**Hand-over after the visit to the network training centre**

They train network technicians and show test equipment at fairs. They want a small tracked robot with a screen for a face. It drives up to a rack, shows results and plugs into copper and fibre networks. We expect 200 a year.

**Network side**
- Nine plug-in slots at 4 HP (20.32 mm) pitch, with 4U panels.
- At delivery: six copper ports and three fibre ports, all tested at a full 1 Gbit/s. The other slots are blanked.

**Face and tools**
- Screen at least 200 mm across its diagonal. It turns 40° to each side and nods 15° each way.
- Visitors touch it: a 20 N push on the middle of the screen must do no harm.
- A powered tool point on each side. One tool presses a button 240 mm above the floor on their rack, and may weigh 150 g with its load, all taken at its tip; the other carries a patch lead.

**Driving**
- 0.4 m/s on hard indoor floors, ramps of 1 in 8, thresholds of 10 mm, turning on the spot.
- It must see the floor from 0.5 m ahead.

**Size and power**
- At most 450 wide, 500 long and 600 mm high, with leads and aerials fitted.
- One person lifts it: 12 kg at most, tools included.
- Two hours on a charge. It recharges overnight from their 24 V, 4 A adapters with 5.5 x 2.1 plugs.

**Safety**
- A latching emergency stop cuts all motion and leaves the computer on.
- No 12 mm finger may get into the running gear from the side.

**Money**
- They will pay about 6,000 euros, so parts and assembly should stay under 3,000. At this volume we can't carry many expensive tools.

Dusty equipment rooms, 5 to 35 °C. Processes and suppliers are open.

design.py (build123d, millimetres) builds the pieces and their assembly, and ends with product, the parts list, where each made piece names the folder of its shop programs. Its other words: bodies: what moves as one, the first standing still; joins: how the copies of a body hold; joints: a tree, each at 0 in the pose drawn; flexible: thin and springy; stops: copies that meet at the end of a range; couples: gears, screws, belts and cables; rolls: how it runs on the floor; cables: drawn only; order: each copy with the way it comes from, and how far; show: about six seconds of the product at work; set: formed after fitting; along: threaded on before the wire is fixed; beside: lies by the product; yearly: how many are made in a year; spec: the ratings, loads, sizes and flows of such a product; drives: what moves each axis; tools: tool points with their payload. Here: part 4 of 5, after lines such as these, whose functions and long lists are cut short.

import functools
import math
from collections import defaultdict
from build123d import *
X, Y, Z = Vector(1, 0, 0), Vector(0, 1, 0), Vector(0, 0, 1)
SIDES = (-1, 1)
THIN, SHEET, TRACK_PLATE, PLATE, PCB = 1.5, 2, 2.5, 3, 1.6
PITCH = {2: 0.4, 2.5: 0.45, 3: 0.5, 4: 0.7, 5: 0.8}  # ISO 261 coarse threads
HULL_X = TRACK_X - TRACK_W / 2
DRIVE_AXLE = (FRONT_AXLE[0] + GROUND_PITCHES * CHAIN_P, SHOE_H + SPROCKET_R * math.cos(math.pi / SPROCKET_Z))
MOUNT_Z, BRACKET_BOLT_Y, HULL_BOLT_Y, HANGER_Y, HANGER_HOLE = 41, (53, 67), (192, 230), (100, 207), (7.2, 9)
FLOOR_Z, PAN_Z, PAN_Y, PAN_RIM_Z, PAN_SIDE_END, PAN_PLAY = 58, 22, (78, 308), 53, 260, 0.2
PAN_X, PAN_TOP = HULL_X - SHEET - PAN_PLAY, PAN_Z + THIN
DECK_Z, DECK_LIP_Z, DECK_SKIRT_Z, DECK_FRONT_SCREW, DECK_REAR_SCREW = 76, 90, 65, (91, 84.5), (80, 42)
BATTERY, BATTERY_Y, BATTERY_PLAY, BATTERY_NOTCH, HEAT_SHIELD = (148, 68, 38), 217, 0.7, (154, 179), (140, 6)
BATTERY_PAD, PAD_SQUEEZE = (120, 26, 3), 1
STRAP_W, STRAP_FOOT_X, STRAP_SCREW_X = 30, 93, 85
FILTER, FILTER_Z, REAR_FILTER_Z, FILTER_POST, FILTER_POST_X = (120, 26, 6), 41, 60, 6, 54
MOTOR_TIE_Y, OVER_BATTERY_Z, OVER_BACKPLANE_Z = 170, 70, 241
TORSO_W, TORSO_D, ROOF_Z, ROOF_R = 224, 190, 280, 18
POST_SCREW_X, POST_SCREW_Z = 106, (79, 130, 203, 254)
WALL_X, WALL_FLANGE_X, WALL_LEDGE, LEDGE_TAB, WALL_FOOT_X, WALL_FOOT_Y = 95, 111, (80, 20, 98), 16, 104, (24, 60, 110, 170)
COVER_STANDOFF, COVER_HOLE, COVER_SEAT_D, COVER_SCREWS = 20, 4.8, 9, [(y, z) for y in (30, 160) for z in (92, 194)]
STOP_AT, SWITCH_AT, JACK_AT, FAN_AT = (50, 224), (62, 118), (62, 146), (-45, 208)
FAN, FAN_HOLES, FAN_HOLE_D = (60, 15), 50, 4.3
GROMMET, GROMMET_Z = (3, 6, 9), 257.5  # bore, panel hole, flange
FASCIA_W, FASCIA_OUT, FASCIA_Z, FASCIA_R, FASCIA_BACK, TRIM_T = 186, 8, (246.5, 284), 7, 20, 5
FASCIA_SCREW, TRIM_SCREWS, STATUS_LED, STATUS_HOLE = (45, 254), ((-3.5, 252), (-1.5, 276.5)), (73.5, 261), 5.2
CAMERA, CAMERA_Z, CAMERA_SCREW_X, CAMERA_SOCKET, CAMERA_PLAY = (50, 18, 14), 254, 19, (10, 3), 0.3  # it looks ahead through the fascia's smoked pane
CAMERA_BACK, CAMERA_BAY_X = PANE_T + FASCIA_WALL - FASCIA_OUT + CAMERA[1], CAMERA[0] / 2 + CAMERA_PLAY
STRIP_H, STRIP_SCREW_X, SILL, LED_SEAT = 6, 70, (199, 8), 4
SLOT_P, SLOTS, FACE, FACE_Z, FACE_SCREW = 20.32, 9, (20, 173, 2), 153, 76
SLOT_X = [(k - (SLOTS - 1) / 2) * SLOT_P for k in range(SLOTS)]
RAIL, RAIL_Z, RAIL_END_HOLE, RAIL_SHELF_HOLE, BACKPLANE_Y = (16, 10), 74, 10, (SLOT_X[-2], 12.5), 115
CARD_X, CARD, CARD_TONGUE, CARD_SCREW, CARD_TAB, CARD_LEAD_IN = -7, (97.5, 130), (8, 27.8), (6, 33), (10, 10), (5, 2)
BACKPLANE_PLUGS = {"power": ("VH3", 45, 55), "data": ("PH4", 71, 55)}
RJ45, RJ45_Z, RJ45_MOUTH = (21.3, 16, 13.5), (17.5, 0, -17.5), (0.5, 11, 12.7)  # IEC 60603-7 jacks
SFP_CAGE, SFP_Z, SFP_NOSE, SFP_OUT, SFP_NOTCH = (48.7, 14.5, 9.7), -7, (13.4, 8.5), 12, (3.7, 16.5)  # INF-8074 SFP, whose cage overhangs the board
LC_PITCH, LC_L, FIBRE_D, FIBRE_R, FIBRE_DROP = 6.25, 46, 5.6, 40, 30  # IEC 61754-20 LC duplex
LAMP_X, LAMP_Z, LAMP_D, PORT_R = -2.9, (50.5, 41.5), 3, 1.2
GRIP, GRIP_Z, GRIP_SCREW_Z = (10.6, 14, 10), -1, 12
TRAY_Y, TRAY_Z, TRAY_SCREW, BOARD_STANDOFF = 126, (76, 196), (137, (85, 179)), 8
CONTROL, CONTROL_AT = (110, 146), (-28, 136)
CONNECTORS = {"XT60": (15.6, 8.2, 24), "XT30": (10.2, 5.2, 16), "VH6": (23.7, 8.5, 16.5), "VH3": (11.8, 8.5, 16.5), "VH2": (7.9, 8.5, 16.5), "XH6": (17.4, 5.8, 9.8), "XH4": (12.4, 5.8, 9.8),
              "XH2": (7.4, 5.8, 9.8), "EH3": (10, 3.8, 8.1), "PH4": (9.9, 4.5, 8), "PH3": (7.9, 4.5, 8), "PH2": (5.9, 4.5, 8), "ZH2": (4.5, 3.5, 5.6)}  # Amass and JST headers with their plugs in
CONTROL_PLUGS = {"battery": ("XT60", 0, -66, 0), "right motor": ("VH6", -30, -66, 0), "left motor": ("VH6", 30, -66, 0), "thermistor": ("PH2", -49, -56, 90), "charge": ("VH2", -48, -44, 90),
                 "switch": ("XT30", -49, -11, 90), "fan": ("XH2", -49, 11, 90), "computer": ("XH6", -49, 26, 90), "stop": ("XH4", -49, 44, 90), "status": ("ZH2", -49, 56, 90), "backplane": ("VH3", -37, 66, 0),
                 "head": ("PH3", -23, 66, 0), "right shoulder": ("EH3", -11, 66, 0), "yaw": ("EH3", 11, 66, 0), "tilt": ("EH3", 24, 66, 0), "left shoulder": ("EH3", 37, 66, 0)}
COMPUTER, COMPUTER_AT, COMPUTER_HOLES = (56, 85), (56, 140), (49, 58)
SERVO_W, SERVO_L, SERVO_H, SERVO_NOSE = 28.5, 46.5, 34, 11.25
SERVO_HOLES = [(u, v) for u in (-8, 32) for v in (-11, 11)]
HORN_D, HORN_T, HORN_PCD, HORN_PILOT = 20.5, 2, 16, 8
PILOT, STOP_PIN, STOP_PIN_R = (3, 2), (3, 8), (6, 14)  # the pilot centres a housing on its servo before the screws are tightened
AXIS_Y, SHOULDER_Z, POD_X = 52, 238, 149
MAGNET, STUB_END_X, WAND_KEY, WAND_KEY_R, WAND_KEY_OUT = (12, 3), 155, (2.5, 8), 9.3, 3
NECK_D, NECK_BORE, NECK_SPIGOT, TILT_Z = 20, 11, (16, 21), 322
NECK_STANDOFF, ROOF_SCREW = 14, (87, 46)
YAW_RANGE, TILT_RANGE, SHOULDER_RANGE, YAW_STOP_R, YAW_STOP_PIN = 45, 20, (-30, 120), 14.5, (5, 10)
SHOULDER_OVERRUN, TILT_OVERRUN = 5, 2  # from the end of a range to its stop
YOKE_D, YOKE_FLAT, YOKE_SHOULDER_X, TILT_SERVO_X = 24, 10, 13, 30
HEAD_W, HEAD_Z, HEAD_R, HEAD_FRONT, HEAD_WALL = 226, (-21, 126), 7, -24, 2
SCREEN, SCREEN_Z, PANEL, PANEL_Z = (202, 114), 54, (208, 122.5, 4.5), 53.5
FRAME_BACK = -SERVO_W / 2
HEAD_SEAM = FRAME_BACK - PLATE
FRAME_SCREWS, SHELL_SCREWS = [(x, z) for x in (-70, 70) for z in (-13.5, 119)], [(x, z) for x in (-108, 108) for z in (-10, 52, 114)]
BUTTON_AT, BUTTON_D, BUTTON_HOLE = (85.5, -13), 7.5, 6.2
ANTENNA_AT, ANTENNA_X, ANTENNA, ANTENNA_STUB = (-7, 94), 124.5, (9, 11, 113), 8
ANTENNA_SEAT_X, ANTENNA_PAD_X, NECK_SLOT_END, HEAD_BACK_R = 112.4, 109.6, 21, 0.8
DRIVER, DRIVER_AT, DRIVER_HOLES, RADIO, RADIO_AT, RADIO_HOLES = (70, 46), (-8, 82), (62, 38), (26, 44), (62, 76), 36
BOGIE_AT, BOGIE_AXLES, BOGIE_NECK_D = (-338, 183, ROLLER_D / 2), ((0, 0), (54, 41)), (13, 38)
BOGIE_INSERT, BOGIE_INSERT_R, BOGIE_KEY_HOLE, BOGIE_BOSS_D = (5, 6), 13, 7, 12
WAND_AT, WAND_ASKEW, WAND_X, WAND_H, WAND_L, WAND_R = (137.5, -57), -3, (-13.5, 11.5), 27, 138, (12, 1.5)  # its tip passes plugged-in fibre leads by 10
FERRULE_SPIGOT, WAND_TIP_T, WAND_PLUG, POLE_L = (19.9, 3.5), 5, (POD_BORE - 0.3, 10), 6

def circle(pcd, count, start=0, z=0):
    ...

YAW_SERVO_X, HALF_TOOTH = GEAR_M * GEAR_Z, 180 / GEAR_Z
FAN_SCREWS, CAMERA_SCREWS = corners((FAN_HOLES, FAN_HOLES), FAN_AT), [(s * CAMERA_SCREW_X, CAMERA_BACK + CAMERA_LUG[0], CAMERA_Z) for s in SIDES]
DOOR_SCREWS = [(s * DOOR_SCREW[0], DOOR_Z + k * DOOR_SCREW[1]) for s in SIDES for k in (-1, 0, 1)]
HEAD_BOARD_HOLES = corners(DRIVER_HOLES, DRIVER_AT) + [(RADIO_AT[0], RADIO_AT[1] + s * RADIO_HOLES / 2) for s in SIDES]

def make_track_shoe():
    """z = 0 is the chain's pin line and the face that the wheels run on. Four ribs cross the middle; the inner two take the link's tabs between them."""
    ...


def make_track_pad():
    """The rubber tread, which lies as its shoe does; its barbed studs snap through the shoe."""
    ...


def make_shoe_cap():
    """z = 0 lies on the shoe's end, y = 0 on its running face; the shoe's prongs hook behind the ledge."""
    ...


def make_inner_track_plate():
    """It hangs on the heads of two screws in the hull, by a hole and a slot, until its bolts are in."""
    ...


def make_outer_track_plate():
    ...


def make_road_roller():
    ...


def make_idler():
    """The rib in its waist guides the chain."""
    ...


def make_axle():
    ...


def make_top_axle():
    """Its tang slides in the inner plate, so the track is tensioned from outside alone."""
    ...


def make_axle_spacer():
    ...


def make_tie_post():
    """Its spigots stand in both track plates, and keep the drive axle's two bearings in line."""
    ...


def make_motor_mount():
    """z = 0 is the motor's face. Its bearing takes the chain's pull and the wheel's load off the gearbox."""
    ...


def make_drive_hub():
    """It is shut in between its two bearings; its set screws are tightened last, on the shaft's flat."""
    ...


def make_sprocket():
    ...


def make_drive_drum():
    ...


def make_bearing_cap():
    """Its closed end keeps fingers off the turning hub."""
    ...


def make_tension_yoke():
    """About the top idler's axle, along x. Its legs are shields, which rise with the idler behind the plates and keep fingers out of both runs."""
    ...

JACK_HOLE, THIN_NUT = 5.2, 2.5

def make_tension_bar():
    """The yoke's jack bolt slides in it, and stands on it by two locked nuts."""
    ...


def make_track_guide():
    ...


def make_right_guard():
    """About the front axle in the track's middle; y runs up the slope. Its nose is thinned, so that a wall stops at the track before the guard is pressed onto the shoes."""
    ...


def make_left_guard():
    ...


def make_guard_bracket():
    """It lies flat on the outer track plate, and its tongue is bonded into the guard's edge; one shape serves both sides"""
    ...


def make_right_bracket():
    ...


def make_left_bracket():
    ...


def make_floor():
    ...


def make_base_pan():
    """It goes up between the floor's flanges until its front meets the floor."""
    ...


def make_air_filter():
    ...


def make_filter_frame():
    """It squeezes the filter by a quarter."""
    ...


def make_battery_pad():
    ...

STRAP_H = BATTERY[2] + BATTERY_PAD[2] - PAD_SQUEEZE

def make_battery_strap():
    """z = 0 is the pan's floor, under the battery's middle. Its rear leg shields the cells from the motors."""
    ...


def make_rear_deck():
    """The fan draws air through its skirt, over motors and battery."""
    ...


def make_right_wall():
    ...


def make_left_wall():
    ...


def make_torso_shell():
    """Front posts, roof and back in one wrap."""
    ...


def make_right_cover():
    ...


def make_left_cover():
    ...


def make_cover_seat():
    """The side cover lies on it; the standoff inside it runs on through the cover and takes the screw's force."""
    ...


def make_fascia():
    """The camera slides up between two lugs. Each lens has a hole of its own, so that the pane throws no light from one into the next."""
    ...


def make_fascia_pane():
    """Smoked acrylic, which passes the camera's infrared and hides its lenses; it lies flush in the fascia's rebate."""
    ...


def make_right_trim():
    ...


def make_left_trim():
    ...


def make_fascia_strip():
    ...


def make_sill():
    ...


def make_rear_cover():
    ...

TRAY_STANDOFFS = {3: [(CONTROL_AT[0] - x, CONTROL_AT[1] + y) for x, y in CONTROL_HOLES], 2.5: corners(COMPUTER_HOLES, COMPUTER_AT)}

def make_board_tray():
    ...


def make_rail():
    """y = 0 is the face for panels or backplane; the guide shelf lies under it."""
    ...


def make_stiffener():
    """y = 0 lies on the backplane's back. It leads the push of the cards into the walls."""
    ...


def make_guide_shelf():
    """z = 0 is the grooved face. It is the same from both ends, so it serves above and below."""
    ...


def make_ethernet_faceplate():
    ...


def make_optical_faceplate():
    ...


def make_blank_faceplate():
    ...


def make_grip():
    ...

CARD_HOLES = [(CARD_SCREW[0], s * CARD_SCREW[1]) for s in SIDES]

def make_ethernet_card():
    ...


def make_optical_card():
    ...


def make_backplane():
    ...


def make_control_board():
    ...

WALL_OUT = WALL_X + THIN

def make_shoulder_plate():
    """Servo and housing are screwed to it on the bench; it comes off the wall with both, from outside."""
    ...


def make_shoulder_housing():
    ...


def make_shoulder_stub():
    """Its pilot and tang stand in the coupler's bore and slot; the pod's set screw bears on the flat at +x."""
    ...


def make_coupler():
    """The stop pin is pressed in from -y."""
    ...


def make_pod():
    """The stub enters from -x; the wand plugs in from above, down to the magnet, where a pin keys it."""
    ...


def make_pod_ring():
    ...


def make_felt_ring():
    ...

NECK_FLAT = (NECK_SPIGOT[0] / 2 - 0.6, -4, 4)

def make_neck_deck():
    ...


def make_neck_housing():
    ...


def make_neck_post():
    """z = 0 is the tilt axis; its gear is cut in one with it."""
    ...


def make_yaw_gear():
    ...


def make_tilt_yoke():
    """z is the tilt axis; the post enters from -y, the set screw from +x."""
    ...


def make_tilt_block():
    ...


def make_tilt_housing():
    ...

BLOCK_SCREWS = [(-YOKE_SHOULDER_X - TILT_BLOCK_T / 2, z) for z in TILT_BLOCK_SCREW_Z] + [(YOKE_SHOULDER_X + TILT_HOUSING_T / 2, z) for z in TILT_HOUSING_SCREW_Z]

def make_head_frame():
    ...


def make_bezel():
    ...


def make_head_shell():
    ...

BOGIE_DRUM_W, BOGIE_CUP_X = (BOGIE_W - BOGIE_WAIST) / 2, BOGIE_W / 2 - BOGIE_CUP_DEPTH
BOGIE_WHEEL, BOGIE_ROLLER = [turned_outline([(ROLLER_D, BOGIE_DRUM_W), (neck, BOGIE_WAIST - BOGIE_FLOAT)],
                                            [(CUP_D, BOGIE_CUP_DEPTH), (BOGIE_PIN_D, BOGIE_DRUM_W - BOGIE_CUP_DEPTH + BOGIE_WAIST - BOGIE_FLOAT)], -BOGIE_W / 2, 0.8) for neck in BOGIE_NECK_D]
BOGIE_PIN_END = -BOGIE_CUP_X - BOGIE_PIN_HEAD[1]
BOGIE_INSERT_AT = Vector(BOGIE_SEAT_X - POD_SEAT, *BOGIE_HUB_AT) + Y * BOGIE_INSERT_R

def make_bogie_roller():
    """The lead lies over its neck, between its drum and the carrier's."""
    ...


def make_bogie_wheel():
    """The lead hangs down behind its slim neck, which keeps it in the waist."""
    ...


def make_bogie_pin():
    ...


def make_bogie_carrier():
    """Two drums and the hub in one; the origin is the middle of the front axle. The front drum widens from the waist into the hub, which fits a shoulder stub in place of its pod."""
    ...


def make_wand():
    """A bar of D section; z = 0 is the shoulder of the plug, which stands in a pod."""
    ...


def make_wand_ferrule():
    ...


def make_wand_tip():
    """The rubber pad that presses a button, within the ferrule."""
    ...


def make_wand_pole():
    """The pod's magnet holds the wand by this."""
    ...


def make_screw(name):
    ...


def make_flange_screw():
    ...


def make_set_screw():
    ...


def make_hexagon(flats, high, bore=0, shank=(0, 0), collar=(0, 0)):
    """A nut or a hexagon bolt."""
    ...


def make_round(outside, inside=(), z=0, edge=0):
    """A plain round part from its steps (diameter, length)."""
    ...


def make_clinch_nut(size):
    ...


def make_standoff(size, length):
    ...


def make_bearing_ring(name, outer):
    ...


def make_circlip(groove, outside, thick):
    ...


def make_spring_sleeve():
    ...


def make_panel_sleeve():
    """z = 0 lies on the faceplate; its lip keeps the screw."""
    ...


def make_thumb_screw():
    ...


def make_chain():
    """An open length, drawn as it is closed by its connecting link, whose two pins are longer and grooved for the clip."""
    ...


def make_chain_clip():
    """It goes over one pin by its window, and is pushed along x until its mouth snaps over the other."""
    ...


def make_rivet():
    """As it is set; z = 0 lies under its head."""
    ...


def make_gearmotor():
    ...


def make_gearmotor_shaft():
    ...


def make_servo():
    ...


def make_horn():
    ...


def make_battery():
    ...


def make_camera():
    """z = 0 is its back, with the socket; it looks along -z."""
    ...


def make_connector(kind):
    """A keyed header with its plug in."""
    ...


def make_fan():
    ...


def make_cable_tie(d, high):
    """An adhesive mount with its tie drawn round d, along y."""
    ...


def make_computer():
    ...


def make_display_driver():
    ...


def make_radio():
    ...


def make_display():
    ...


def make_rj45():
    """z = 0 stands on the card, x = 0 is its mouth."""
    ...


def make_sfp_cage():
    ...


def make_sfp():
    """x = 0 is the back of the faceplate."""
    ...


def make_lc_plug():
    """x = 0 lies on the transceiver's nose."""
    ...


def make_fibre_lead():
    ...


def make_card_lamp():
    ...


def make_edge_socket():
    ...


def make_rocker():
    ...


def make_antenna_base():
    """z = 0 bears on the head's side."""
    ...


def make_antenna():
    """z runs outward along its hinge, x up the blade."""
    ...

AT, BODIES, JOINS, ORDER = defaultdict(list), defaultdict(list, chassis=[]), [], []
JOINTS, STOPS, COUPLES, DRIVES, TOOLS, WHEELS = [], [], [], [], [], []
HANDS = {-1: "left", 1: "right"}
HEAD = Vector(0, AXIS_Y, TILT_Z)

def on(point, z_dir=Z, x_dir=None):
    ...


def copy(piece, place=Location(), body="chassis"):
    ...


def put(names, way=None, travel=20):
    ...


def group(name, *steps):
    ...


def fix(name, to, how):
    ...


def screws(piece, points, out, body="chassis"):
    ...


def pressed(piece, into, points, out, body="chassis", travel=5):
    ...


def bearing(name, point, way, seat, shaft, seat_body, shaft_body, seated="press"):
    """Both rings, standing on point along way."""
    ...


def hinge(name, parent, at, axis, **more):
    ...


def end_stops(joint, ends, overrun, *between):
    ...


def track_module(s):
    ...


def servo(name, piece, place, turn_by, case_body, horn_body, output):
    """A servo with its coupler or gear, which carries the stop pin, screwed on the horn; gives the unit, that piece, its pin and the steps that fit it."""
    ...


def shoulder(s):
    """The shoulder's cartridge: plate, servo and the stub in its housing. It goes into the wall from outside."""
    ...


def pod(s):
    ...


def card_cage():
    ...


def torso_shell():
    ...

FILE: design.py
def slot(k):
    """The card or blank of slot k, as steps of the main order."""
    origin = Vector(SLOT_X[k], THIN, FACE_Z)
    heads = [origin + Vector(0, -FACE[2], s * FACE_SCREW) for s in SIDES]
    if k >= 5:
        blank = group(f"blank {k + 1}", put(copy("Blank faceplate", Location(origin))), put(copy("Grip", Location(origin)), Y, 15), screws("Tapping screw 2.2x6.5", [origin + Vector(0, -FACE[2], GRIP_SCREW_Z)], -Y))
        return [put(blank, -Y, 12), screws("Screw M2.5x8", heads, -Y)]
    kind, flat = "Ethernet" if k < 2 else "Optical", on(origin + X * CARD_X, X, Y)
    board = copy(f"{kind} card", flat)
    parts = [("Card lamp", z) for z in LAMP_Z] + ([("RJ45 jack", z) for z in RJ45_Z] if k < 2 else [("SFP cage", SFP_Z)])
    fitted = [fix(copy(piece, flat * Pos(0, z, PCB)), board, "solder") for piece, z in parts]
    face = copy(f"{kind} faceplate", Location(origin))
    panel = group(f"panel {k + 1}", put(face), *[put([fix(copy("Thumb screw sleeve", on(p, -Y)), face, "press"), copy("Thumb screw", on(p, -Y))], -Y, 10) for p in heads])
    steps = [put(group(f"card {k + 1}", put(board), put(fitted, X, 5), put(panel, -Y, 15),
                       put([copy("Washer M2.5", flat * Pos(*p, PCB)) for p in CARD_HOLES], X, 5), screws("Screw M2.5x5", [(flat * Pos(*p, PCB + 0.5)).position for p in CARD_HOLES], X)), -Y, 110)]
    if k >= 2:
        port = flat * Pos(0, SFP_Z, PCB + SFP_CAGE[2] / 2)
        module = fix(copy("SFP transceiver", port), fitted[-1], "snap")
        plug = fix(copy("LC plug", port * Pos(-SFP_OUT, 0, 0)), module, "snap")
        steps += [put(module, -Y, 50), put([plug, copy("Fibre lead", port * Pos(-SFP_OUT - LC_L, 0, 0))], -Y, 12)]
    return steps


def head():
    tilt, at = "head tilt", lambda x, y, z: HEAD + Vector(x, y, z)
    yoke = copy("Tilt yoke", on(HEAD, X, Y), "neck yaw")
    blocks = [copy(piece, on(at(s * YOKE_SHOULDER_X, 0, 0), X * s, Z), tilt) for s, piece in zip(SIDES, ("Tilt block", "Tilt housing"))]
    cheeks = [[put(part), put(bearing("6801", at(s * YOKE_SHOULDER_X, 0, 0), X * s, part, yoke, tilt, "neck yaw"), X * -s, 8)] for s, part in zip(SIDES, blocks)]
    unit, _, stop, fitting = servo(tilt, "Neck servo", on(at(TILT_SERVO_X, 0, 0), -X, Z), 90, tilt, "neck yaw", "Coupler")
    end_stops(tilt, (-TILT_RANGE, TILT_RANGE), TILT_OVERRUN, stop, blocks[1])
    drive = group("tilt drive", *cheeks[1], put(group("tilt servo", put(unit), *fitting), X, 12), screws("Cap screw M2.5x20", [at(YOKE_SHOULDER_X, v, u) for u, v in SERVO_HOLES], -X, tilt))
    frame, seat = copy("Head frame", Location(HEAD), tilt), HEAD_SEAM + BOARD_STANDOFF
    framed = group("head frame", put(frame), pressed("Standoff M2.5x8", frame, [at(x, HEAD_SEAM, z) for x, z in HEAD_BOARD_HOLES], Y, tilt),
                   put([copy(piece, on(at(x, seat, z), Y, -X), tilt) for piece, (x, z) in (("Display driver", DRIVER_AT), ("Radio", RADIO_AT))], Y, 8), screws("Screw M2.5x6", [at(x, seat + PCB, z) for x, z in HEAD_BOARD_HOLES], Y, tilt))
    bezel = copy("Bezel", Location(HEAD), tilt)  # the display is held by double-sided tape
    face = group("face", put(bezel), put(fix(copy("Display", on(at(0, HEAD_FRONT + HEAD_WALL, PANEL_Z), Y, X), tilt), bezel, "glue"), Y, 8),
                 put(copy("Power button", on(at(BUTTON_AT[0], HEAD_FRONT, BUTTON_AT[1]), -Y), tilt), -Y, 16), put(copy("Button nut", on(at(BUTTON_AT[0], HEAD_SEAM, BUTTON_AT[1]), Y, X), tilt), Y, 8))
    # The servo's screws are tightened once the yoke's pilot has centred it
    core = group("head", put(yoke), put(drive, X, 15), put(group("tilt block", *cheeks[0]), -X, 10), put(framed, -Y, 10), screws("Countersunk screw M3x8", [at(x, HEAD_SEAM, z) for x, z in BLOCK_SCREWS], -Y, tilt),
                 put(face, -Y, 15), screws("Tapping screw 2.2x8", [at(x, FRAME_BACK, z) for x, z in FRAME_SCREWS], Y, tilt))
    steps = [put(copy("Head shell", Location(HEAD), tilt))]
    for s in SIDES:
        joint, root = f"{HANDS[s]} antenna", lambda x: at(s * x, *ANTENNA_AT)
        pair = [copy("Antenna base", on(root(ANTENNA_SEAT_X), X * s), tilt), copy("Antenna", on(root(ANTENNA_X), X * s, Z), joint)]
        steps += [put(pair, X * s, 12), put(copy("Antenna nut", on(root(ANTENNA_PAD_X - 0.1), X * -s), tilt), X * -s, 8)]
        hinge(joint, tilt, root(ANTENNA_X), X, holds_by=pair)
    JOINTS.insert(-2, {"name": tilt, "type": "hinge", "on": "neck yaw", "moves": tilt, "at": list(HEAD), "axis": list(X), "range": [-TILT_RANGE, TILT_RANGE]})
    DRIVES.append({"joint": tilt, "by": unit, "rated": 0.3, "peak": 1.5, "speed": 60})
    return [put(core, Z, 35), put(copy("Set screw M4x5", on(at(0, NECK_FLAT[0] + 5, 0), Y), "neck yaw"), Y, 10), put(group("head shell", *steps), Y, 50),
            screws("Tapping screw 2.2x8", [at(x, HEAD_SEAM + 3, z) for x, z in SHELL_SCREWS], Y, tilt) | {"travel": 35}]


def rear_cover():
    face = lambda p, y=THIN: Vector(p[0], TORSO_D + y, p[1])
    door = copy("Rear cover")
    return group("rear cover", put(door), put([copy("Stop button", on(face(STOP_AT), Y)), copy("Charge jack", on(face(JACK_AT), Y)), fix(copy("Main switch", on(face(SWITCH_AT), Y, X)), door, "snap")], Y, 35),
                 put([copy("Stop button nut", on(face(STOP_AT, 0), -Y)), copy("Jack nut", on(face(JACK_AT, 0), -Y))], -Y, 35), put(copy("Fan", on(face(FAN_AT, 0), -Y, X)), -Y, 10),
                 screws("Screw M4x25", [face(p) for p in FAN_SCREWS], Y), put([copy("Lock nut M4", on(face(p, -FAN[1]), -Y)) for p in FAN_SCREWS], -Y, 12))


def lying_beside():
    """The bogie and the wand; gives their steps and the copies that lie beside."""
    origin = Vector(BOGIE_AT)
    carrier = copy("Bogie carrier", Location(origin))
    # The knurled insert is melted in, not pressed
    steps = [put(carrier), pressed("Insert M4", carrier, [origin + BOGIE_INSERT_AT], Y, travel=24), put(copy("Set screw M4x5", on(origin + BOGIE_INSERT_AT - Y, Y)), Y, 24)]
    for piece, axle in zip(("Bogie wheel", "Bogie roller"), BOGIE_AXLES):
        joint, along = piece.lower(), lambda x, way=X: on(origin + Vector(x, *axle), way)
        steps += [put(copy(piece, along(0), joint), -X, 20), put(copy("Bogie pin", along(0)), -X, 55), put(copy("Cap screw M4x45", along(BOGIE_PIN_END, -X)), -X, 65),
                  put(copy("Washer M4", along(BOGIE_CUP_X)), X, 35), put(copy("Lock nut M4", along(BOGIE_CUP_X + 0.8)), X, 35)]
        hinge(joint, "chassis", along(0).position, X)
    place = Pos(*WAND_AT, WAND_H / 2) * Rot(0, 0, WAND_ASKEW) * Rot(90, 0, 0)
    ahead = Plane(place).z_dir
    wand, ferrule, pole = [copy(piece, place) for piece in ("Wand", "Wand ferrule", "Wand pole")]
    tip = copy("Wand tip", place * Pos(0, 0, WAND_L - FERRULE_SPIGOT[1]))
    built = group("wand", put(wand), put(fix(pole, wand, "glue"), -ahead, 10), put(fix(ferrule, wand, "glue"), ahead, 8), put(fix(tip, wand, "glue"), ahead, 8))
    return [put(group("bogie", *steps), Z, 100), put(built, Z, 40)], [carrier, *BODIES["bogie wheel"], *BODIES["bogie roller"], wand, ferrule, tip, pole]


def air_inlet(sheet, y, z, out):
    """Posts, filter and frame on the sheet whose inner face lies at y."""
    at = lambda x, far: Vector(x, y, z) + out * far
    posts = lambda far: [at(s * FILTER_POST_X, far) for s in SIDES]
    return [pressed(f"Standoff M3x{FILTER_POST}", sheet, posts(0), out), put(copy("Air filter", on(at(0, (THIN + FILTER_POST - FILTER[2]) / 2), out, X)), out, 10),
            put(copy("Filter frame", on(at(0, FILTER_POST), out, X)), out, 10), screws("Post screw M3x6", posts(FILTER_POST + THIN), out)]


def control_board():
    place = on((CONTROL_AT[0], TRAY_Y + BOARD_STANDOFF, CONTROL_AT[1]), Y, -X)
    board = copy("Control board", place)
    return group("control board", put(board), put([fix(copy(f"Connector {kind}", place * Pos(x, y, PCB) * Rot(0, 0, turned)), board, "solder") for kind, x, y, turned in CONTROL_PLUGS.values()], Y, 5))


def assemble():
    under, floor, pan, deck = FLOOR_Z - SHEET, copy("Floor"), copy("Base pan"), copy("Rear deck")
    steps = [put(floor), put(card_cage(), Z, 30), screws("Screw M4x6", [(s * WALL_FOOT_X, y, under) for s in SIDES for y in WALL_FOOT_Y[2:]], -Z),
             put([copy(f"{HANDS[s].title()} bracket") for s in SIDES], -Z, 20), screws("Screw M4x8", [(s * WALL_FOOT_X, y, under - SHEET) for s in SIDES for y in WALL_FOOT_Y[:2]], -Z), put(torso_shell(), Z, 285),
             screws("Post screw M3x6", [(s * POST_SCREW_X, 0, z) for s in SIDES for z in POST_SCREW_Z], -Y), screws("Post screw M3x6", [(s * POST_SCREW_X, TORSO_D, z) for s in SIDES for z in POST_SCREW_Z[::3]], Y),
             screws("Post screw M3x6", [(s * ROOF_SCREW[0], ROOF_SCREW[1], ROOF_Z) for s in SIDES], Z),
             put(copy("Sill", Pos(0, -SILL[1] / 2, FLOOR_Z)), -Y, 15), screws("Screw M3x6", [(s * STRIP_SCREW_X, -SILL[1] / 2, under) for s in SIDES], -Z)]
    for s in SIDES:
        steps += [*shoulder(s), put([copy("Cover seat", on((s * WALL_OUT, *p), X * s)) for p in COVER_SCREWS], X * s, 20), put(copy(f"{HANDS[s].title()} cover"), X * s, 50),
                  screws("Flange screw M3x6", [(s * (WALL_X + COVER_STANDOFF), *p) for p in COVER_SCREWS], X * s), *pod(s)]
    steps.append(put(group("base pan", put(pan), *[pressed("Clinch nut M4", pan, [(s * (PAN_X - THIN), y, MOUNT_Z) for y in HANGER_Y], X * -s) for s in SIDES],
                           pressed("Clinch nut M4", pan, [(s * STRAP_SCREW_X, BATTERY_Y, PAN_Z) for s in SIDES], -Z),
                           pressed("Clinch nut M3", pan, [(s * DECK_REAR_SCREW[0], PAN_Y[1] - THIN, DECK_REAR_SCREW[1]) for s in SIDES], -Y), *air_inlet(pan, PAN_Y[0] + THIN, FILTER_Z, -Y)), -Z, 40))
    steps += [screws("Cap screw M4x8", [(s * HULL_X, y, MOUNT_Z) for y in HANGER_Y], X * s) for s in SIDES]
    for s in SIDES:
        steps += [put(track_module(s), X * s, 115), screws("Screw M5x8", [(s * (HULL_X - SHEET), y, MOUNT_Z) for y in BRACKET_BOLT_Y], X * -s),
                  put([copy("Screw M5x10", on((s * (PAN_X - THIN), y, MOUNT_Z), X * -s)) for y in HULL_BOLT_Y]) | {"path": [[-s * 15, 0, 0], [0, 20, 0], [0, 0, 260]]}]  # through the open battery bay
    steps += head()
    for k in range(SLOTS):
        steps += slot(k)
    board_y = TRAY_Y + BOARD_STANDOFF
    steps += [put(control_board(), Y, 60), put(copy("Computer", on((COMPUTER_AT[0], board_y, COMPUTER_AT[1]), Y, -X)), Y, 60),
              *[screws(f"Screw M{size}x6", [(x, board_y + PCB, z) for x, z in points], Y) for size, points in TRAY_STANDOFFS.items()],
              put([fix(copy("Motor cable tie", Pos(CONTROL_AT[0] - CONTROL_PLUGS[f"{hand} motor"][1], MOTOR_TIE_Y, FLOOR_Z)), floor, "glue") for hand in HANDS.values()], Y, 30)]
    seat = Pos(0, BATTERY_Y, PAN_TOP)
    strap = copy("Battery strap", seat)
    padded = group("battery strap", put(strap), put(fix(copy("Battery pad", seat * Pos(0, 0, STRAP_H - BATTERY_PAD[2])), strap, "glue"), -Z, 45))
    steps += [put(copy("Battery", seat), Z, 45), put(padded, Z, 45), screws("Screw M4x6", [(s * STRAP_SCREW_X, BATTERY_Y, PAN_TOP + THIN) for s in SIDES], Z),
              put(group("rear deck", put(deck), *air_inlet(deck, PAN_Y[1], REAR_FILTER_Z, Y)), Y, 125),
              screws("Post screw M3x6", [(s * x, y + THIN, z) for s in SIDES for (x, z), y in ((DECK_FRONT_SCREW, TORSO_D), (DECK_REAR_SCREW, PAN_Y[1]))], Y),
              put(rear_cover(), Y, 40), screws("Post screw M3x6", [(x, TORSO_D + THIN, z) for x, z in DOOR_SCREWS], Y)]
    loose, beside = lying_beside()
    ORDER.extend(steps + loose)
    return beside


BESIDE = assemble()

if __name__ == "__main__":
    assembly = Compound(children=[
        *[place * make_track_shoe() for place in AT["Track shoe"]],  # Track shoe
        *[place * make_track_pad() for place in AT["Track pad"]],  # Track pad
        *[place * make_shoe_cap() for place in AT["Shoe cap"]],  # Shoe cap
        *[place * make_inner_track_plate() for place in AT["Inner track plate"]],  # Inner track plate
        *[place * make_outer_track_plate() for place in AT["Outer track plate"]],  # Outer track plate
        *[place * make_road_roller() for place in AT["Road roller"]],  # Road roller
        *[place * make_idler() for place in AT["Idler"]],  # Idler
        *[place * make_axle() for place in AT["Axle"]],  # Axle
        *[place * make_top_axle() for place in AT["Top axle"]],  # Top axle
        *[place * make_axle_spacer() for place in AT["Axle spacer"]],  # Axle spacer
        *[place * make_tie_post() for place in AT["Tie post"]],  # Tie post
        *[place * make_motor_mount() for place in AT["Motor mount"]],  # Motor mount
        *[place * make_drive_hub() for place in AT["Drive hub"]],  # Drive hub
        *[place * make_sprocket() for place in AT["Sprocket"]],  # Sprocket
        *[place * make_drive_drum() for place in AT["Drive drum"]],  # Drive drum
        *[place * make_bearing_cap() for place in AT["Bearing cap"]],  # Bearing cap
        *[place * make_tension_yoke() for place in AT["Tension yoke"]],  # Tension yoke
        *[place * make_tension_bar() for place in AT["Tension bar"]],  # Tension bar
        *[place * make_track_guide() for place in AT["Track guide"]],  # Track guide
        *[place * make_left_guard() for place in AT["Left guard"]],  # Left guard
        *[place * make_right_guard() for place in AT["Right guard"]],  # Right guard
        *[place * make_guard_bracket() for place in AT["Guard bracket"]],  # Guard bracket
        *[place * make_left_bracket() for place in AT["Left bracket"]],  # Left bracket
        *[place * make_right_bracket() for place in AT["Right bracket"]],  # Right bracket
        *[place * make_floor() for place in AT["Floor"]],  # Floor
        *[place * make_base_pan() for place in AT["Base pan"]],  # Base pan
        *[place * make_air_filter() for place in AT["Air filter"]],  # Air filter
        *[place * make_filter_frame() for place in AT["Filter frame"]],  # Filter frame
        *[place * make_battery_pad() for place in AT["Battery pad"]],  # Battery pad
        *[place * make_battery_strap() for place in AT["Battery strap"]],  # Battery strap
        *[place * make_rear_deck() for place in AT["Rear deck"]],  # Rear deck
        *[place * make_left_wall() for place in AT["Left wall"]],  # Left wall
        *[place * make_right_wall() for place in AT["Right wall"]],  # Right wall
        *[place * make_torso_shell() for place in AT["Torso shell"]],  # Torso shell
        *[place * make_left_cover() for place in AT["Left cover"]],  # Left cover
        *[place * make_right_cover() for place in AT["Right cover"]],  # Right cover
        *[place * make_cover_seat() for place in AT["Cover seat"]],  # Cover seat
        *[place * make_fascia() for place in AT["Fascia"]],  # Fascia
        *[place * make_fascia_pane() for place in AT["Fascia pane"]],  # Fascia pane
        *[place * make_left_trim() for place in AT["Left trim"]],  # Left trim
        *[place * make_right_trim() for place in AT["Right trim"]],  # Right trim
        *[place * make_fascia_strip() for place in AT["Fascia strip"]],  # Fascia strip
        *[place * make_sill() for place in AT["Sill"]],  # Sill
        *[place * make_rear_cover() for place in AT["Rear cover"]],  # Rear cover
        *[place * make_board_tray() for place in AT["Board tray"]],  # Board tray
        *[place * make_rail() for place in AT["Rail"]],  # Rail
        *[place * make_stiffener() for place in AT["Stiffener"]],  # Stiffener
        *[place * make_guide_shelf() for place in AT["Guide shelf"]],  # Guide shelf
        *[place * make_ethernet_faceplate() for place in AT["Ethernet faceplate"]],  # Ethernet faceplate
        *[place * make_optical_faceplate() for place in AT["Optical faceplate"]],  # Optical faceplate
        *[place * make_blank_faceplate() for place in AT["Blank faceplate"]],  # Blank faceplate
        *[place * make_grip() for place in AT["Grip"]],  # Grip
        *[place * make_ethernet_card() for place in AT["Ethernet card"]],  # Ethernet card
        *[place * make_optical_card() for place in AT["Optical card"]],  # Optical card
        *[place * make_backplane() for place in AT["Backplane"]],  # Backplane
        *[place * make_control_board() for place in AT["Control board"]],  # Control board
        *[place * make_shoulder_plate() for place in AT["Shoulder plate"]],  # Shoulder plate
        *[place * make_shoulder_housing() for place in AT["Shoulder housing"]],  # Shoulder housing
        *[place * make_shoulder_stub() for place in AT["Shoulder stub"]],  # Shoulder stub
        *[place * make_coupler() for place in AT["Coupler"]],  # Coupler
        *[place * make_pod() for place in AT["Pod"]],  # Pod
        *[place * make_pod_ring() for place in AT["Pod ring"]],  # Pod ring
        *[place * make_felt_ring() for place in AT["Felt ring"]],  # Felt ring
        *[place * make_neck_deck() for place in AT["Neck deck"]],  # Neck deck
        *[place * make_neck_housing() for place in AT["Neck housing"]],  # Neck housing
        *[place * make_neck_post() for place in AT["Neck post"]],  # Neck post
        *[place * make_yaw_gear() for place in AT["Yaw gear"]],  # Yaw gear
        *[place * make_tilt_yoke() for place in AT["Tilt yoke"]],  # Tilt yoke
        *[place * make_tilt_block() for place in AT["Tilt block"]],  # Tilt block
        *[place * make_tilt_housing() for place in AT["Tilt housing"]],  # Tilt housing
        *[place * make_head_frame() for place in AT["Head frame"]],  # Head frame
        *[place * make_bezel() for place in AT["Bezel"]],  # Bezel
        *[place * make_head_shell() for place in AT["Head shell"]],  # Head shell
        *[place * make_bogie_roller() for place in AT["Bogie roller"]],  # Bogie roller
        *[place * make_bogie_wheel() for place in AT["Bogie wheel"]],  # Bogie wheel
        *[place * make_bogie_pin() for place in AT["Bogie pin"]],  # Bogie pin
        *[place * make_bogie_carrier() for place in AT["Bogie carrier"]],  # Bogie carrier
        *[place * make_wand() for place in AT["Wand"]],  # Wand
        *[place * make_wand_ferrule() for place in AT["Wand ferrule"]],  # Wand ferrule
        *[place * make_wand_tip() for place in AT["Wand tip"]],  # Wand tip
        *[place * make_wand_pole() for place in AT["Wand pole"]],  # Wand pole
        *[place * make_chain() for place in AT["Track chain"]],  # Track chain
        *[place * make_chain_clip() for place in AT["Chain clip"]],  # Chain clip
        *[place * make_rivet() for place in AT["Blind rivet"]],  # Blind rivet
        *[place * make_gearmotor() for place in AT["Gearmotor"]],  # Gearmotor
        *[place * make_gearmotor_shaft() for place in AT["Gearmotor shaft"]],  # Gearmotor shaft
        *[place * make_servo() for place in AT["Shoulder servo"]],  # Shoulder servo
        *[place * make_horn() for place in AT["Shoulder servo horn"]],  # Shoulder servo horn
        *[place * make_servo() for place in AT["Neck servo"]],  # Neck servo
        *[place * make_horn() for place in AT["Neck servo horn"]],  # Neck servo horn
        *[place * make_bearing_ring("608", True) for place in AT["Bearing 608 outer"]],  # Bearing 608 outer
        *[place * make_bearing_ring("608", False) for place in AT["Bearing 608 inner"]],  # Bearing 608 inner
        *[place * make_bearing_ring("6801", True) for place in AT["Bearing 6801 outer"]],  # Bearing 6801 outer
        *[place * make_bearing_ring("6801", False) for place in AT["Bearing 6801 inner"]],  # Bearing 6801 inner
        *[place * make_bearing_ring("6804", True) for place in AT["Bearing 6804 outer"]],  # Bearing 6804 outer
        *[place * make_bearing_ring("6804", False) for place in AT["Bearing 6804 inner"]],  # Bearing 6804 inner
        *[place * make_circlip(11.5, 14.8, 1) for place in AT["Circlip 12"]],  # Circlip 12
        *[place * make_circlip(19, 23.6, 1.2) for place in AT["Circlip 20"]],  # Circlip 20
        *[place * make_battery() for place in AT["Battery"]],  # Battery
        *[place * make_camera() for place in AT["Camera"]],  # Camera
        *[place * make_fan() for place in AT["Fan"]],  # Fan
        *[place * make_computer() for place in AT["Computer"]],  # Computer
        *[place * make_display_driver() for place in AT["Display driver"]],  # Display driver
        *[place * make_radio() for place in AT["Radio"]],  # Radio
        *[place * make_display() for place in AT["Display"]],  # Display
        *[place * make_round(((6, 12), (BUTTON_D, 0.8), (BUTTON_D - 2.5, 0.5)), z=-12) for place in AT["Power button"]],  # Power button
        *[place * make_hexagon(8, 2, 6) for place in AT["Button nut"]],  # Button nut
        *[place * make_round(((GROMMET[2], 1.5), (GROMMET[1], THIN), (GROMMET[2], 1.5)), ((GROMMET[0], THIN + 3),), -1.5, 0.4) for place in AT["Grommet"]],  # Grommet
        *[place * make_cable_tie(4.7, OVER_BATTERY_Z - FLOOR_Z) for place in AT["Motor cable tie"]],  # Motor cable tie

        *[place * make_cable_tie(8, OVER_BACKPLANE_Z - FACE_Z - RAIL_Z - RAIL[1] / 2) for place in AT["Neck cable tie"]],  # Neck cable tie
        *[place * make_antenna_base() for place in AT["Antenna base"]],  # Antenna base
        *[place * make_antenna() for place in AT["Antenna"]],  # Antenna
        *[place * make_hexagon(8, 2, 6.35) for place in AT["Antenna nut"]],  # Antenna nut
        *[place * make_rj45() for place in AT["RJ45 jack"]],  # RJ45 jack
        *[place * make_sfp_cage() for place in AT["SFP cage"]],  # SFP cage
        *[place * make_sfp() for place in AT["SFP transceiver"]],  # SFP transceiver
        *[place * make_lc_plug() for place in AT["LC plug"]],  # LC plug
        *[place * make_fibre_lead() for place in AT["Fibre lead"]],  # Fibre lead
        *[place * make_card_lamp() for place in AT["Card lamp"]],  # Card lamp
        *[place * make_edge_socket() for place in AT["Edge socket"]],  # Edge socket
        *[place * make_connector("XT60") for place in AT["Connector XT60"]],  # Connector XT60
        *[place * make_connector("XT30") for place in AT["Connector XT30"]],  # Connector XT30
        *[place * make_connector("VH6") for place in AT["Connector VH6"]],  # Connector VH6
        *[place * make_connector("VH3") for place in AT["Connector VH3"]],  # Connector VH3
        *[place * make_connector("VH2") for place in AT["Connector VH2"]],  # Connector VH2
        *[place * make_connector("XH6") for place in AT["Connector XH6"]],  # Connector XH6
        *[place * make_connector("XH4") for place in AT["Connector XH4"]],  # Connector XH4
        *[place * make_connector("XH2") for place in AT["Connector XH2"]],  # Connector XH2
        *[place * make_connector("EH3") for place in AT["Connector EH3"]],  # Connector EH3
        *[place * make_connector("PH4") for place in AT["Connector PH4"]],  # Connector PH4
        *[place * make_connector("PH3") for place in AT["Connector PH3"]],  # Connector PH3
        *[place * make_connector("PH2") for place in AT["Connector PH2"]],  # Connector PH2
        *[place * make_connector("ZH2") for place in AT["Connector ZH2"]],  # Connector ZH2
        *[place * make_round(((5.8, 1), (5, 4.6)), z=-1) for place in AT["Status lamp"]],  # Status lamp
        *[place * make_round(((15, 18), (16, 12), (20, 6), (13, 4), (30, 9)), z=-30, edge=0.5) for place in AT["Stop button"]],  # Stop button
        *[place * make_hexagon(19, 3, 16) for place in AT["Stop button nut"]],  # Stop button nut
        *[place * make_rocker() for place in AT["Main switch"]],  # Main switch
        *[place * make_round(((6.5, 5), (8, 8), (10, 2)), ((0, 6), (5.6, 9)), -13) for place in AT["Charge jack"]],  # Charge jack
        *[place * make_hexagon(13, 4, 8) for place in AT["Jack nut"]],  # Jack nut
        *[place * make_panel_sleeve() for place in AT["Thumb screw sleeve"]],  # Thumb screw sleeve
        *[place * make_thumb_screw() for place in AT["Thumb screw"]],  # Thumb screw
        *[place * make_round((MAGNET,), edge=0.2) for place in AT["Magnet"]],  # Magnet
        *[place * make_round((YAW_STOP_PIN,), edge=0.3) for place in AT["Stop pin 5x10"]],  # Stop pin 5x10
        *[place * make_round((STOP_PIN,), edge=0.3) for place in AT["Stop pin 3x8"]],  # Stop pin 3x8
        *[place * make_round((WAND_KEY,), edge=0.25) for place in AT["Key pin 2.5x8"]],  # Key pin 2.5x8
        *[place * make_spring_sleeve() for place in AT["Spring sleeve"]],  # Spring sleeve
        *[place * make_round(((3.5, 4),), ((2.5, 4),), -4) for place in AT["Insert M2.5"]],  # Insert M2.5
        *[place * make_round((BOGIE_INSERT,), ((4, BOGIE_INSERT[1]),), -BOGIE_INSERT[1]) for place in AT["Insert M4"]],  # Insert M4
        *[place * make_clinch_nut(3) for place in AT["Clinch nut M3"]],  # Clinch nut M3
        *[place * make_clinch_nut(4) for place in AT["Clinch nut M4"]],  # Clinch nut M4
        *[place * make_clinch_nut(5) for place in AT["Clinch nut M5"]],  # Clinch nut M5
        *[place * make_standoff(2.5, 8) for place in AT["Standoff M2.5x8"]],  # Standoff M2.5x8
        *[place * make_standoff(3, 6) for place in AT["Standoff M3x6"]],  # Standoff M3x6
        *[place * make_standoff(3, 8) for place in AT["Standoff M3x8"]],  # Standoff M3x8
        *[place * make_standoff(3, 14) for place in AT["Standoff M3x14"]],  # Standoff M3x14
        *[place * make_standoff(3, COVER_STANDOFF) for place in AT["Standoff M3x20"]],  # Standoff M3x20
        *[place * make_hexagon(7, 3.2, 4, collar=(6.4, 1.8)) for place in AT["Lock nut M4"]],  # Lock nut M4
        *[place * make_hexagon(8, THIN_NUT, 5) for place in AT["Thin nut M5"]],  # Thin nut M5
        *[place * make_hexagon(8, 3.5, shank=(5, 40)) for place in AT["Jack bolt M5x40"]],  # Jack bolt M5x40
        *[place * make_round(((9, 0.8),), ((4.3, 0.8),)) for place in AT["Washer M4"]],  # Washer M4
        *[place * make_round(((6, 0.5),), ((2.7, 0.5),)) for place in AT["Washer M2.5"]],  # Washer M2.5
        *[place * make_set_screw() for place in AT["Set screw M4x5"]],  # Set screw M4x5
        *[place * make_screw("ISO4762 M2.5x20") for place in AT["Cap screw M2.5x20"]],  # Cap screw M2.5x20
        *[place * make_screw("ISO4762 M2x6") for place in AT["Cap screw M2x6"]],  # Cap screw M2x6
        *[place * make_screw("ISO4762 M2x8") for place in AT["Cap screw M2x8"]],  # Cap screw M2x8
        *[place * make_screw("ISO4762 M4x35") for place in AT["Cap screw M4x35"]],  # Cap screw M4x35
        *[place * make_screw("ISO4762 M4x45") for place in AT["Cap screw M4x45"]],  # Cap screw M4x45
        *[place * make_screw("ISO4762 M4x8") for place in AT["Cap screw M4x8"]],  # Cap screw M4x8
        *[place * make_screw("ISO10642 M2.5x8") for place in AT["Countersunk screw M2.5x8"]],  # Countersunk screw M2.5x8
        *[place * make_screw("ISO10642 M3x12") for place in AT["Countersunk screw M3x12"]],  # Countersunk screw M3x12
        *[place * make_screw("ISO10642 M3x8") for place in AT["Countersunk screw M3x8"]],  # Countersunk screw M3x8
        *[place * make_screw("ISO7380 M3x6") for place in AT["Post screw M3x6"]],  # Post screw M3x6
        *[place * make_flange_screw() for place in AT["Flange screw M3x6"]],  # Flange screw M3x6
        *[place * make_screw("ISO7380 M2.5x5") for place in AT["Screw M2.5x5"]],  # Screw M2.5x5
        *[place * make_screw("ISO7380 M2.5x6") for place in AT["Screw M2.5x6"]],  # Screw M2.5x6
        *[place * make_screw("ISO7380 M2.5x8") for place in AT["Screw M2.5x8"]],  # Screw M2.5x8
        *[place * make_screw("ISO7380 M3x10") for place in AT["Screw M3x10"]],  # Screw M3x10
        *[place * make_screw("ISO7380 M3x16") for place in AT["Screw M3x16"]],  # Screw M3x16
        *[place * make_screw("ISO7380 M3x5") for place in AT["Screw M3x5"]],  # Screw M3x5
        *[place * make_screw("ISO7380 M3x6") for place in AT["Screw M3x6"]],  # Screw M3x6
        *[place * make_screw("ISO7380 M3x8") for place in AT["Screw M3x8"]],  # Screw M3x8
        *[place * make_screw("ISO7380 M4x10") for place in AT["Screw M4x10"]],  # Screw M4x10
        *[place * make_screw("ISO7380 M4x25") for place in AT["Screw M4x25"]],  # Screw M4x25
        *[place * make_screw("ISO7380 M4x6") for place in AT["Screw M4x6"]],  # Screw M4x6
        *[place * make_screw("ISO7380 M4x8") for place in AT["Screw M4x8"]],  # Screw M4x8
        *[place * make_screw("ISO7380 M5x10") for place in AT["Screw M5x10"]],  # Screw M5x10
        *[place * make_screw("ISO7380 M5x8") for place in AT["Screw M5x8"]],  # Screw M5x8
        *[place * make_screw("TAPPING 2.2x6.5") for place in AT["Tapping screw 2.2x6.5"]],  # Tapping screw 2.2x6.5
        *[place * make_screw("TAPPING 2.2x8") for place in AT["Tapping screw 2.2x8"]],  # Tapping screw 2.2x8
        *[place * make_screw("TAPPING 2.9x13") for place in AT["Tapping screw 2.9x13"]],  # Tapping screw 2.9x13
    ])


def threads(size, points, depth):
    return [{"male": False, "d": size, "pitch": PITCH[size], "from": [x, y, z], "to": [x, y, z - depth]} for x, y, z in points]


GEARMOTOR = "DC gear motor 36 mm, 51:1, 12 V 18 W, with Hall encoder"
SHOULDER_SERVO = "bus servo 28.5 x 46.5 x 34, 353:1 steel gears, 3 N m, 12-bit absolute encoder, 12 V"
NECK_SERVO = "bus servo 28.5 x 46.5 x 34, 258:1, 1.5 N m, 12-bit absolute encoder, 12 V"
ANTENNA_UNIT = "swivel dipole antenna with friction hinge and RP-SMA bulkhead"
FIBRE_UNIT = "LC duplex fibre test lead with angled boot and capped end"
PANEL_SCREW_UNIT = "captive knurled panel screw M2.5 in a press-in sleeve, 5.5 travel"
SERVO_THREADS, HORN_THREADS = threads(2.5, [(*p, 0) for p in SERVO_HOLES], 5.5), threads(2, circle(HORN_PCD, 4, 45, HORN_T), 3.8)


def cable(d, colour, *way):
    """A cable through corner points, bent at 3.3 diameters; a body's name among them holds for the points after it."""
    body, points = "chassis", []
    for entry in way:
        body, points = (entry, points) if isinstance(entry, str) else (body, points + [(body, Vector(entry))])
    runs = [(b - a).normalized() for (_, a), (_, b) in zip(points, points[1:])]
    through = [(*points[0], runs[0])]
    for (body, corner), before, after in zip(points[1:], runs, runs[1:]):
        tangent = 3.3 * d * math.tan(math.radians(before.get_angle(after)) / 2)
        through += [(body, corner - before * tangent, before), (body, corner + after * tangent, after)] if tangent > 0.01 else [(body, corner, after)]
    through.append((*points[-1], runs[-1]))
    return {"d": d, "finish": f"{colour} rubber", "through": [[body, [round(c, 2) for c in at], [round(c, 3) for c in way]] for body, at, way in through]}


CONTROL_FACE, LANE_Y, DOOR_LANE_Y = TRAY_Y + BOARD_STANDOFF + PCB, 154, 165


def plug(name, lead_y=LANE_Y, aside=0, above=0):
    """The last two points of a cable that ends in its plug on the control board."""
    kind, u, v, _ = CONTROL_PLUGS[name]
    x, z = CONTROL_AT[0] - u + aside, CONTROL_AT[1] + v + above
    return (x, lead_y, z), (x, CONTROL_FACE + CONNECTORS[kind][2], z)


def from_backplane(name, lead_y):
    kind, x, z = BACKPLANE_PLUGS[name]
    return (x, BACKPLANE_Y + PCB + CONNECTORS[kind][2], FACE_Z + z), (x, lead_y, FACE_Z + z)


def from_battery(name, lead_y, aside=0):
    """Out of the pack's top, and forward under the rear deck."""
    turn_in, end = plug(name, lead_y, aside)
    return (end[0], BATTERY_Y - 19, PAN_TOP + BATTERY[2]), (end[0], BATTERY_Y - 25, OVER_BATTERY_Z), (end[0], lead_y + 12, OVER_BATTERY_Z), turn_in, end


def from_above(name, x, lane_y=LANE_Y, z=OVER_BACKPLANE_Z):
    """Over the backplane at x, and down its lane to a plug."""
    return (x, lane_y, z), *plug(name, lane_y)


def through_neck(x, y):
    """From the head down the post's bore, and back over the upper shelf through the tie.
    These leads have plugs at both ends. Their head ends (EH-3, PH-3, GH-4) pass the bore in that order before the shell goes on, and unplug in the head."""
    return "neck yaw", (x, AXIS_Y + y, TILT_Z + 20), (x, AXIS_Y + y, ROOF_Z), "chassis", (x, AXIS_Y + y, 227 + y), (x, 78 - 0.4 * y, 227 + y), (x, 94 - 0.4 * y, OVER_BACKPLANE_Z + y), (x, 116, OVER_BACKPLANE_Z + y)


def in_head(*points):
    return "head tilt", *[HEAD + Vector(p) for p in points]


SERVO_TAIL, BOARD_FACE, COMPUTER_TOP = SERVO_L - SERVO_NOSE, HEAD_SEAM + BOARD_STANDOFF + PCB, COMPUTER_AT[1] + COMPUTER[1] / 2
CABLES = [
    *[cable(3.2, colour, *from_battery("battery", DOOR_LANE_Y, s * 3.6)) for s, colour in ((-1, "red"), (1, "black"))],
    cable(1.6, "white", *from_battery("thermistor", LANE_Y)),
    *[cable(4.5, "black", (s * 21, DRIVE_AXLE[0] - 6, DRIVE_AXLE[1] + 14.8), (s * 21, DRIVE_AXLE[0] - 13, OVER_BATTERY_Z), *plug(f"{HANDS[s]} motor", BATTERY_Y + 18)) for s in SIDES],
    *[cable(2.2, "red", (SWITCH_AT[0] + s * 2.5, TORSO_D + THIN - 17, SWITCH_AT[1]), (SWITCH_AT[0] + s * 2.5, DOOR_LANE_Y, SWITCH_AT[1]), (46, DOOR_LANE_Y, 100 - s * 3), *plug("switch", DOOR_LANE_Y, above=-s * 2.5)) for s in SIDES],
    cable(2.6, "black", (JACK_AT[0], TORSO_D + THIN - 13, JACK_AT[1]), (JACK_AT[0], DOOR_LANE_Y + 4, JACK_AT[1]), (76, DOOR_LANE_Y + 4, 118), (66, DOOR_LANE_Y + 4, 86), *plug("charge", DOOR_LANE_Y + 4)),
    cable(2.4, "yellow", (STOP_AT[0], TORSO_D + THIN - 30, STOP_AT[1]), (STOP_AT[0], 152, STOP_AT[1]), (80, 155, 204), (80, 156, 150), *plug("stop", 156)),
    cable(2, "black", (FAN_AT[0] + FAN[0] / 2, 178, FAN_AT[1] - 18), (-4, 178, FAN_AT[1] - 18), (-4, 178, 120), *plug("fan", 176)),
    cable(2.4, "grey", (COMPUTER_AT[0] - 24, CONTROL_FACE + 8.5, COMPUTER_AT[1] + 8), (COMPUTER_AT[0] - 24, 160, COMPUTER_AT[1] + 8), *plug("computer", 160)),
    cable(2.6, "black", (0, CAMERA_BACK + CAMERA_SOCKET[1], CAMERA_Z), (0, 25, CAMERA_Z), (63, 25, GROMMET_Z), (63, 100, GROMMET_Z), (COMPUTER_AT[0] - 15, 136, GROMMET_Z), (COMPUTER_AT[0] - 15, 136, 215),
          (COMPUTER_AT[0] - 15, 143, 196), (COMPUTER_AT[0] - 15, 143, COMPUTER_TOP)),
    cable(1.2, "white", (STATUS_LED[0], LED_SEAT + 1 - FASCIA_OUT, GROMMET_Z + 0.8), (STATUS_LED[0], 147, GROMMET_Z + 0.8), (22, 147, 214), *plug("status", 147)),
    *[cable(3, "black", (s * 68, AXIS_Y + SERVO_TAIL, OVER_BACKPLANE_Z), *from_above(f"{HANDS[s]} shoulder", s * 68)) for s in SIDES],
    cable(3, "black", (YAW_SERVO_X, AXIS_Y + SERVO_TAIL, OVER_BACKPLANE_Z), *from_above("yaw", YAW_SERVO_X)),
    cable(3, "red", *from_backplane("power", 163), *plug("backplane", 163)),
    cable(3, "grey", *from_backplane("data", 143), (COMPUTER_AT[0] + 15, 143, COMPUTER_TOP)),
    cable(3.4, "black", *in_head((0, BOARD_FACE + 3, DRIVER_AT[1] - 23), (0, BOARD_FACE + 3, 50), (0, 9, 35)), *through_neck(0, 2.1), (6, 128, OVER_BACKPLANE_Z + 8), (COMPUTER_AT[0], 141, 224), (COMPUTER_AT[0], 141, COMPUTER_TOP)),
    cable(3.2, "grey", *in_head((-22, BOARD_FACE + 3, DRIVER_AT[1] - 23), (-22, BOARD_FACE + 3, 49), (-9, 5, 34)), *through_neck(-1.9, -1.2), *from_above("head", -12, DOOR_LANE_Y)),
    cable(2.8, "black", *in_head((52, 4, SERVO_TAIL), (52, 4, 47), (8, 4, 47)), *through_neck(1.9, -1.2), *from_above("tilt", 8)),
    cable(1.6, "black", *in_head((BUTTON_AT[0], HEAD_FRONT + 12, BUTTON_AT[1]), (BUTTON_AT[0], -3, BUTTON_AT[1]), (BUTTON_AT[0], -5, 44), (14, -5.5, 44), (14, -5.5, DRIVER_AT[1] - 22.5))),
    cable(2, "black", *in_head((RADIO_AT[0] - 11.5, BOARD_FACE + 2, RADIO_AT[1] - 14), (RADIO_AT[0] - 19, BOARD_FACE + 2, RADIO_AT[1] - 14), (35, BOARD_FACE + 2, DRIVER_AT[1] - 6), (DRIVER_AT[0] + 34.5, BOARD_FACE + 2, DRIVER_AT[1] - 6))),
    *[cable(1.1, "grey", *in_head((RADIO_AT[0] + s * 8, BOARD_FACE + 2, RADIO_AT[1] + 13), (RADIO_AT[0] + s * 8, 3, RADIO_AT[1] + 13), (s * 80, 3, 54), (s * 86, 3, ANTENNA_AT[1] - 4), (s * 95, *ANTENNA_AT), (s * (ANTENNA_SEAT_X - 8), *ANTENNA_AT))) for s in SIDES],
    cable(0.3, "orange", *in_head((DRIVER_AT[0], BOARD_FACE + 1, DRIVER_AT[1] + 22.5), (DRIVER_AT[0], BOARD_FACE + 1, DRIVER_AT[1] + 24), (DRIVER_AT[0], HEAD_FRONT + HEAD_WALL + PANEL[2], DRIVER_AT[1] + 24))),
]

product = {
    "name": "Tracked network-technician robot",
    "yearly": 200,
    "pieces": {
        "Track shoe": {"folder": "track_shoe", "material": "acetal (POM)", "finish": "#a9adb1 plastic"},
        "Track pad": {"folder": "track_pad", "material": "TPU", "finish": "#a9adb1 rubber"},
        "Shoe cap": {"folder": "shoe_cap", "material": "acetal (POM)", "finish": "#b3191f plastic"},
        "Inner track plate": {"folder": "inner_track_plate", "material": "aluminium 6061-T6", "finish": "#1c1c1e anodised aluminium"},
        "Outer track plate": {"folder": "outer_track_plate", "material": "aluminium 6061-T6", "finish": "#1c1c1e anodised aluminium"},
        "Road roller": {"folder": "road_roller", "material": "acetal (POM)", "finish": "black plastic"},
        "Idler": {"folder": "idler", "material": "acetal (POM)", "finish": "black plastic"},
        "Axle": {"folder": "axle", "material": "aluminium 7075-T6", "finish": "aluminium"},
        "Top axle": {"folder": "top_axle", "material": "aluminium 7075-T6", "finish": "aluminium"},
        "Axle spacer": {"folder": "axle_spacer", "material": "aluminium 6061-T6", "finish": "aluminium"},
        "Tie post": {"folder": "tie_post", "material": "aluminium 6061-T6", "finish": "aluminium"},
        "Motor mount": {"folder": "motor_mount", "material": "aluminium 6061-T6", "finish": "aluminium"},
        "Drive hub": {"folder": "drive_hub", "material": "aluminium 7075-T6", "finish": "aluminium"},
        "Sprocket": {"folder": "sprocket", "material": "aluminium 7075-T6", "finish": "aluminium"},
        "Drive drum": {"folder": "drive_drum", "material": "acetal (POM)", "finish": "black plastic"},
        "Bearing cap": {"folder": "bearing_cap", "material": "aluminium 6061-T6", "finish": "aluminium"},
        "Tension yoke": {"folder": "tension_yoke", "material": "aluminium 5052-H32", "finish": "aluminium"},
        "Tension bar": {"folder": "tension_bar", "material": "aluminium 6061-T6", "finish": "aluminium"},
        "Track guide": {"folder": "track_guide", "material": "HDPE", "finish": "black plastic"},
        "Left guard": {"folder": "left_guard", "material": "PA12", "finish": "#34383a plastic"},
        "Right guard": {"folder": "right_guard", "material": "PA12", "finish": "#34383a plastic"},
        "Guard bracket": {"folder": "guard_bracket", "material": "structural steel S355", "finish": "#34383a paint"},
        "Left bracket": {"folder": "left_bracket", "material": "aluminium 5052-H32", "finish": "black paint"},
        "Right bracket": {"folder": "right_bracket", "material": "aluminium 5052-H32", "finish": "black paint"},
        "Floor": {"folder": "floor", "material": "aluminium 5052-H32", "finish": "#1c1c1e anodised aluminium"},
        "Base pan": {"folder": "base_pan", "material": "aluminium 5052-H32", "finish": "#1c1c1e anodised aluminium"},
        "Air filter": {"folder": "air_filter", "material": "foam", "finish": "black foam"},
        "Filter frame": {"folder": "filter_frame", "material": "aluminium 5052-H32", "finish": "#1c1c1e anodised aluminium"},
        "Battery pad": {"folder": "battery_pad", "material": "foam", "finish": "black foam"},
        "Battery strap": {"folder": "battery_strap", "material": "aluminium 5052-H32", "finish": "aluminium"},
        "Rear deck": {"folder": "rear_deck", "material": "aluminium 5052-H32", "finish": "#2e3032 paint"},
        "Left wall": {"folder": "left_wall", "material": "aluminium 5052-H32", "finish": "aluminium"},
        "Right wall": {"folder": "right_wall", "material": "aluminium 5052-H32", "finish": "aluminium"},
        "Torso shell": {"folder": "torso_shell", "material": "aluminium 5052-H32", "finish": "#2e3032 paint"},
        "Left cover": {"folder": "left_cover", "material": "ABS", "finish": "#a3171d plastic"},
        "Right cover": {"folder": "right_cover", "material": "ABS", "finish": "#a3171d plastic"},
        "Cover seat": {"folder": "cover_seat", "material": "acetal (POM)", "finish": "black plastic"},
        "Fascia": {"folder": "fascia", "material": "PA12", "finish": "#2c2b2c paint"},
        "Fascia pane": {"folder": "fascia_pane", "material": "acrylic", "finish": "#2c2b2c plastic"},
        "Left trim": {"folder": "left_trim", "material": "aluminium 6061-T6", "finish": "aluminium"},
        "Right trim": {"folder": "right_trim", "material": "aluminium 6061-T6", "finish": "aluminium"},
        "Fascia strip": {"folder": "fascia_strip", "material": "aluminium 6061-T6", "finish": "#7d7d7f anodised aluminium"},
        "Sill": {"folder": "sill", "material": "aluminium 6061-T6", "finish": "#7d7d7f anodised aluminium"},
        "Rear cover": {"folder": "rear_cover", "material": "aluminium 5052-H32", "finish": "#2e3032 paint"},
        "Board tray": {"folder": "board_tray", "material": "aluminium 5052-H32", "finish": "aluminium"},
        "Rail": {"folder": "rail", "material": "aluminium 6061-T6", "finish": "aluminium"},
        "Stiffener": {"folder": "stiffener", "material": "aluminium 6061-T6", "finish": "aluminium"},
        "Guide shelf": {"folder": "guide_shelf", "material": "acetal (POM)", "finish": "black plastic"},
        "Ethernet faceplate": {"folder": "ethernet_faceplate", "material": "aluminium 6063-T6", "finish": "white paint"},
        "Optical faceplate": {"folder": "optical_faceplate", "material": "aluminium 6063-T6", "finish": "white paint"},
        "Blank faceplate": {"folder": "blank_faceplate", "material": "aluminium 5052-H32", "finish": "#e4e3df paint"},
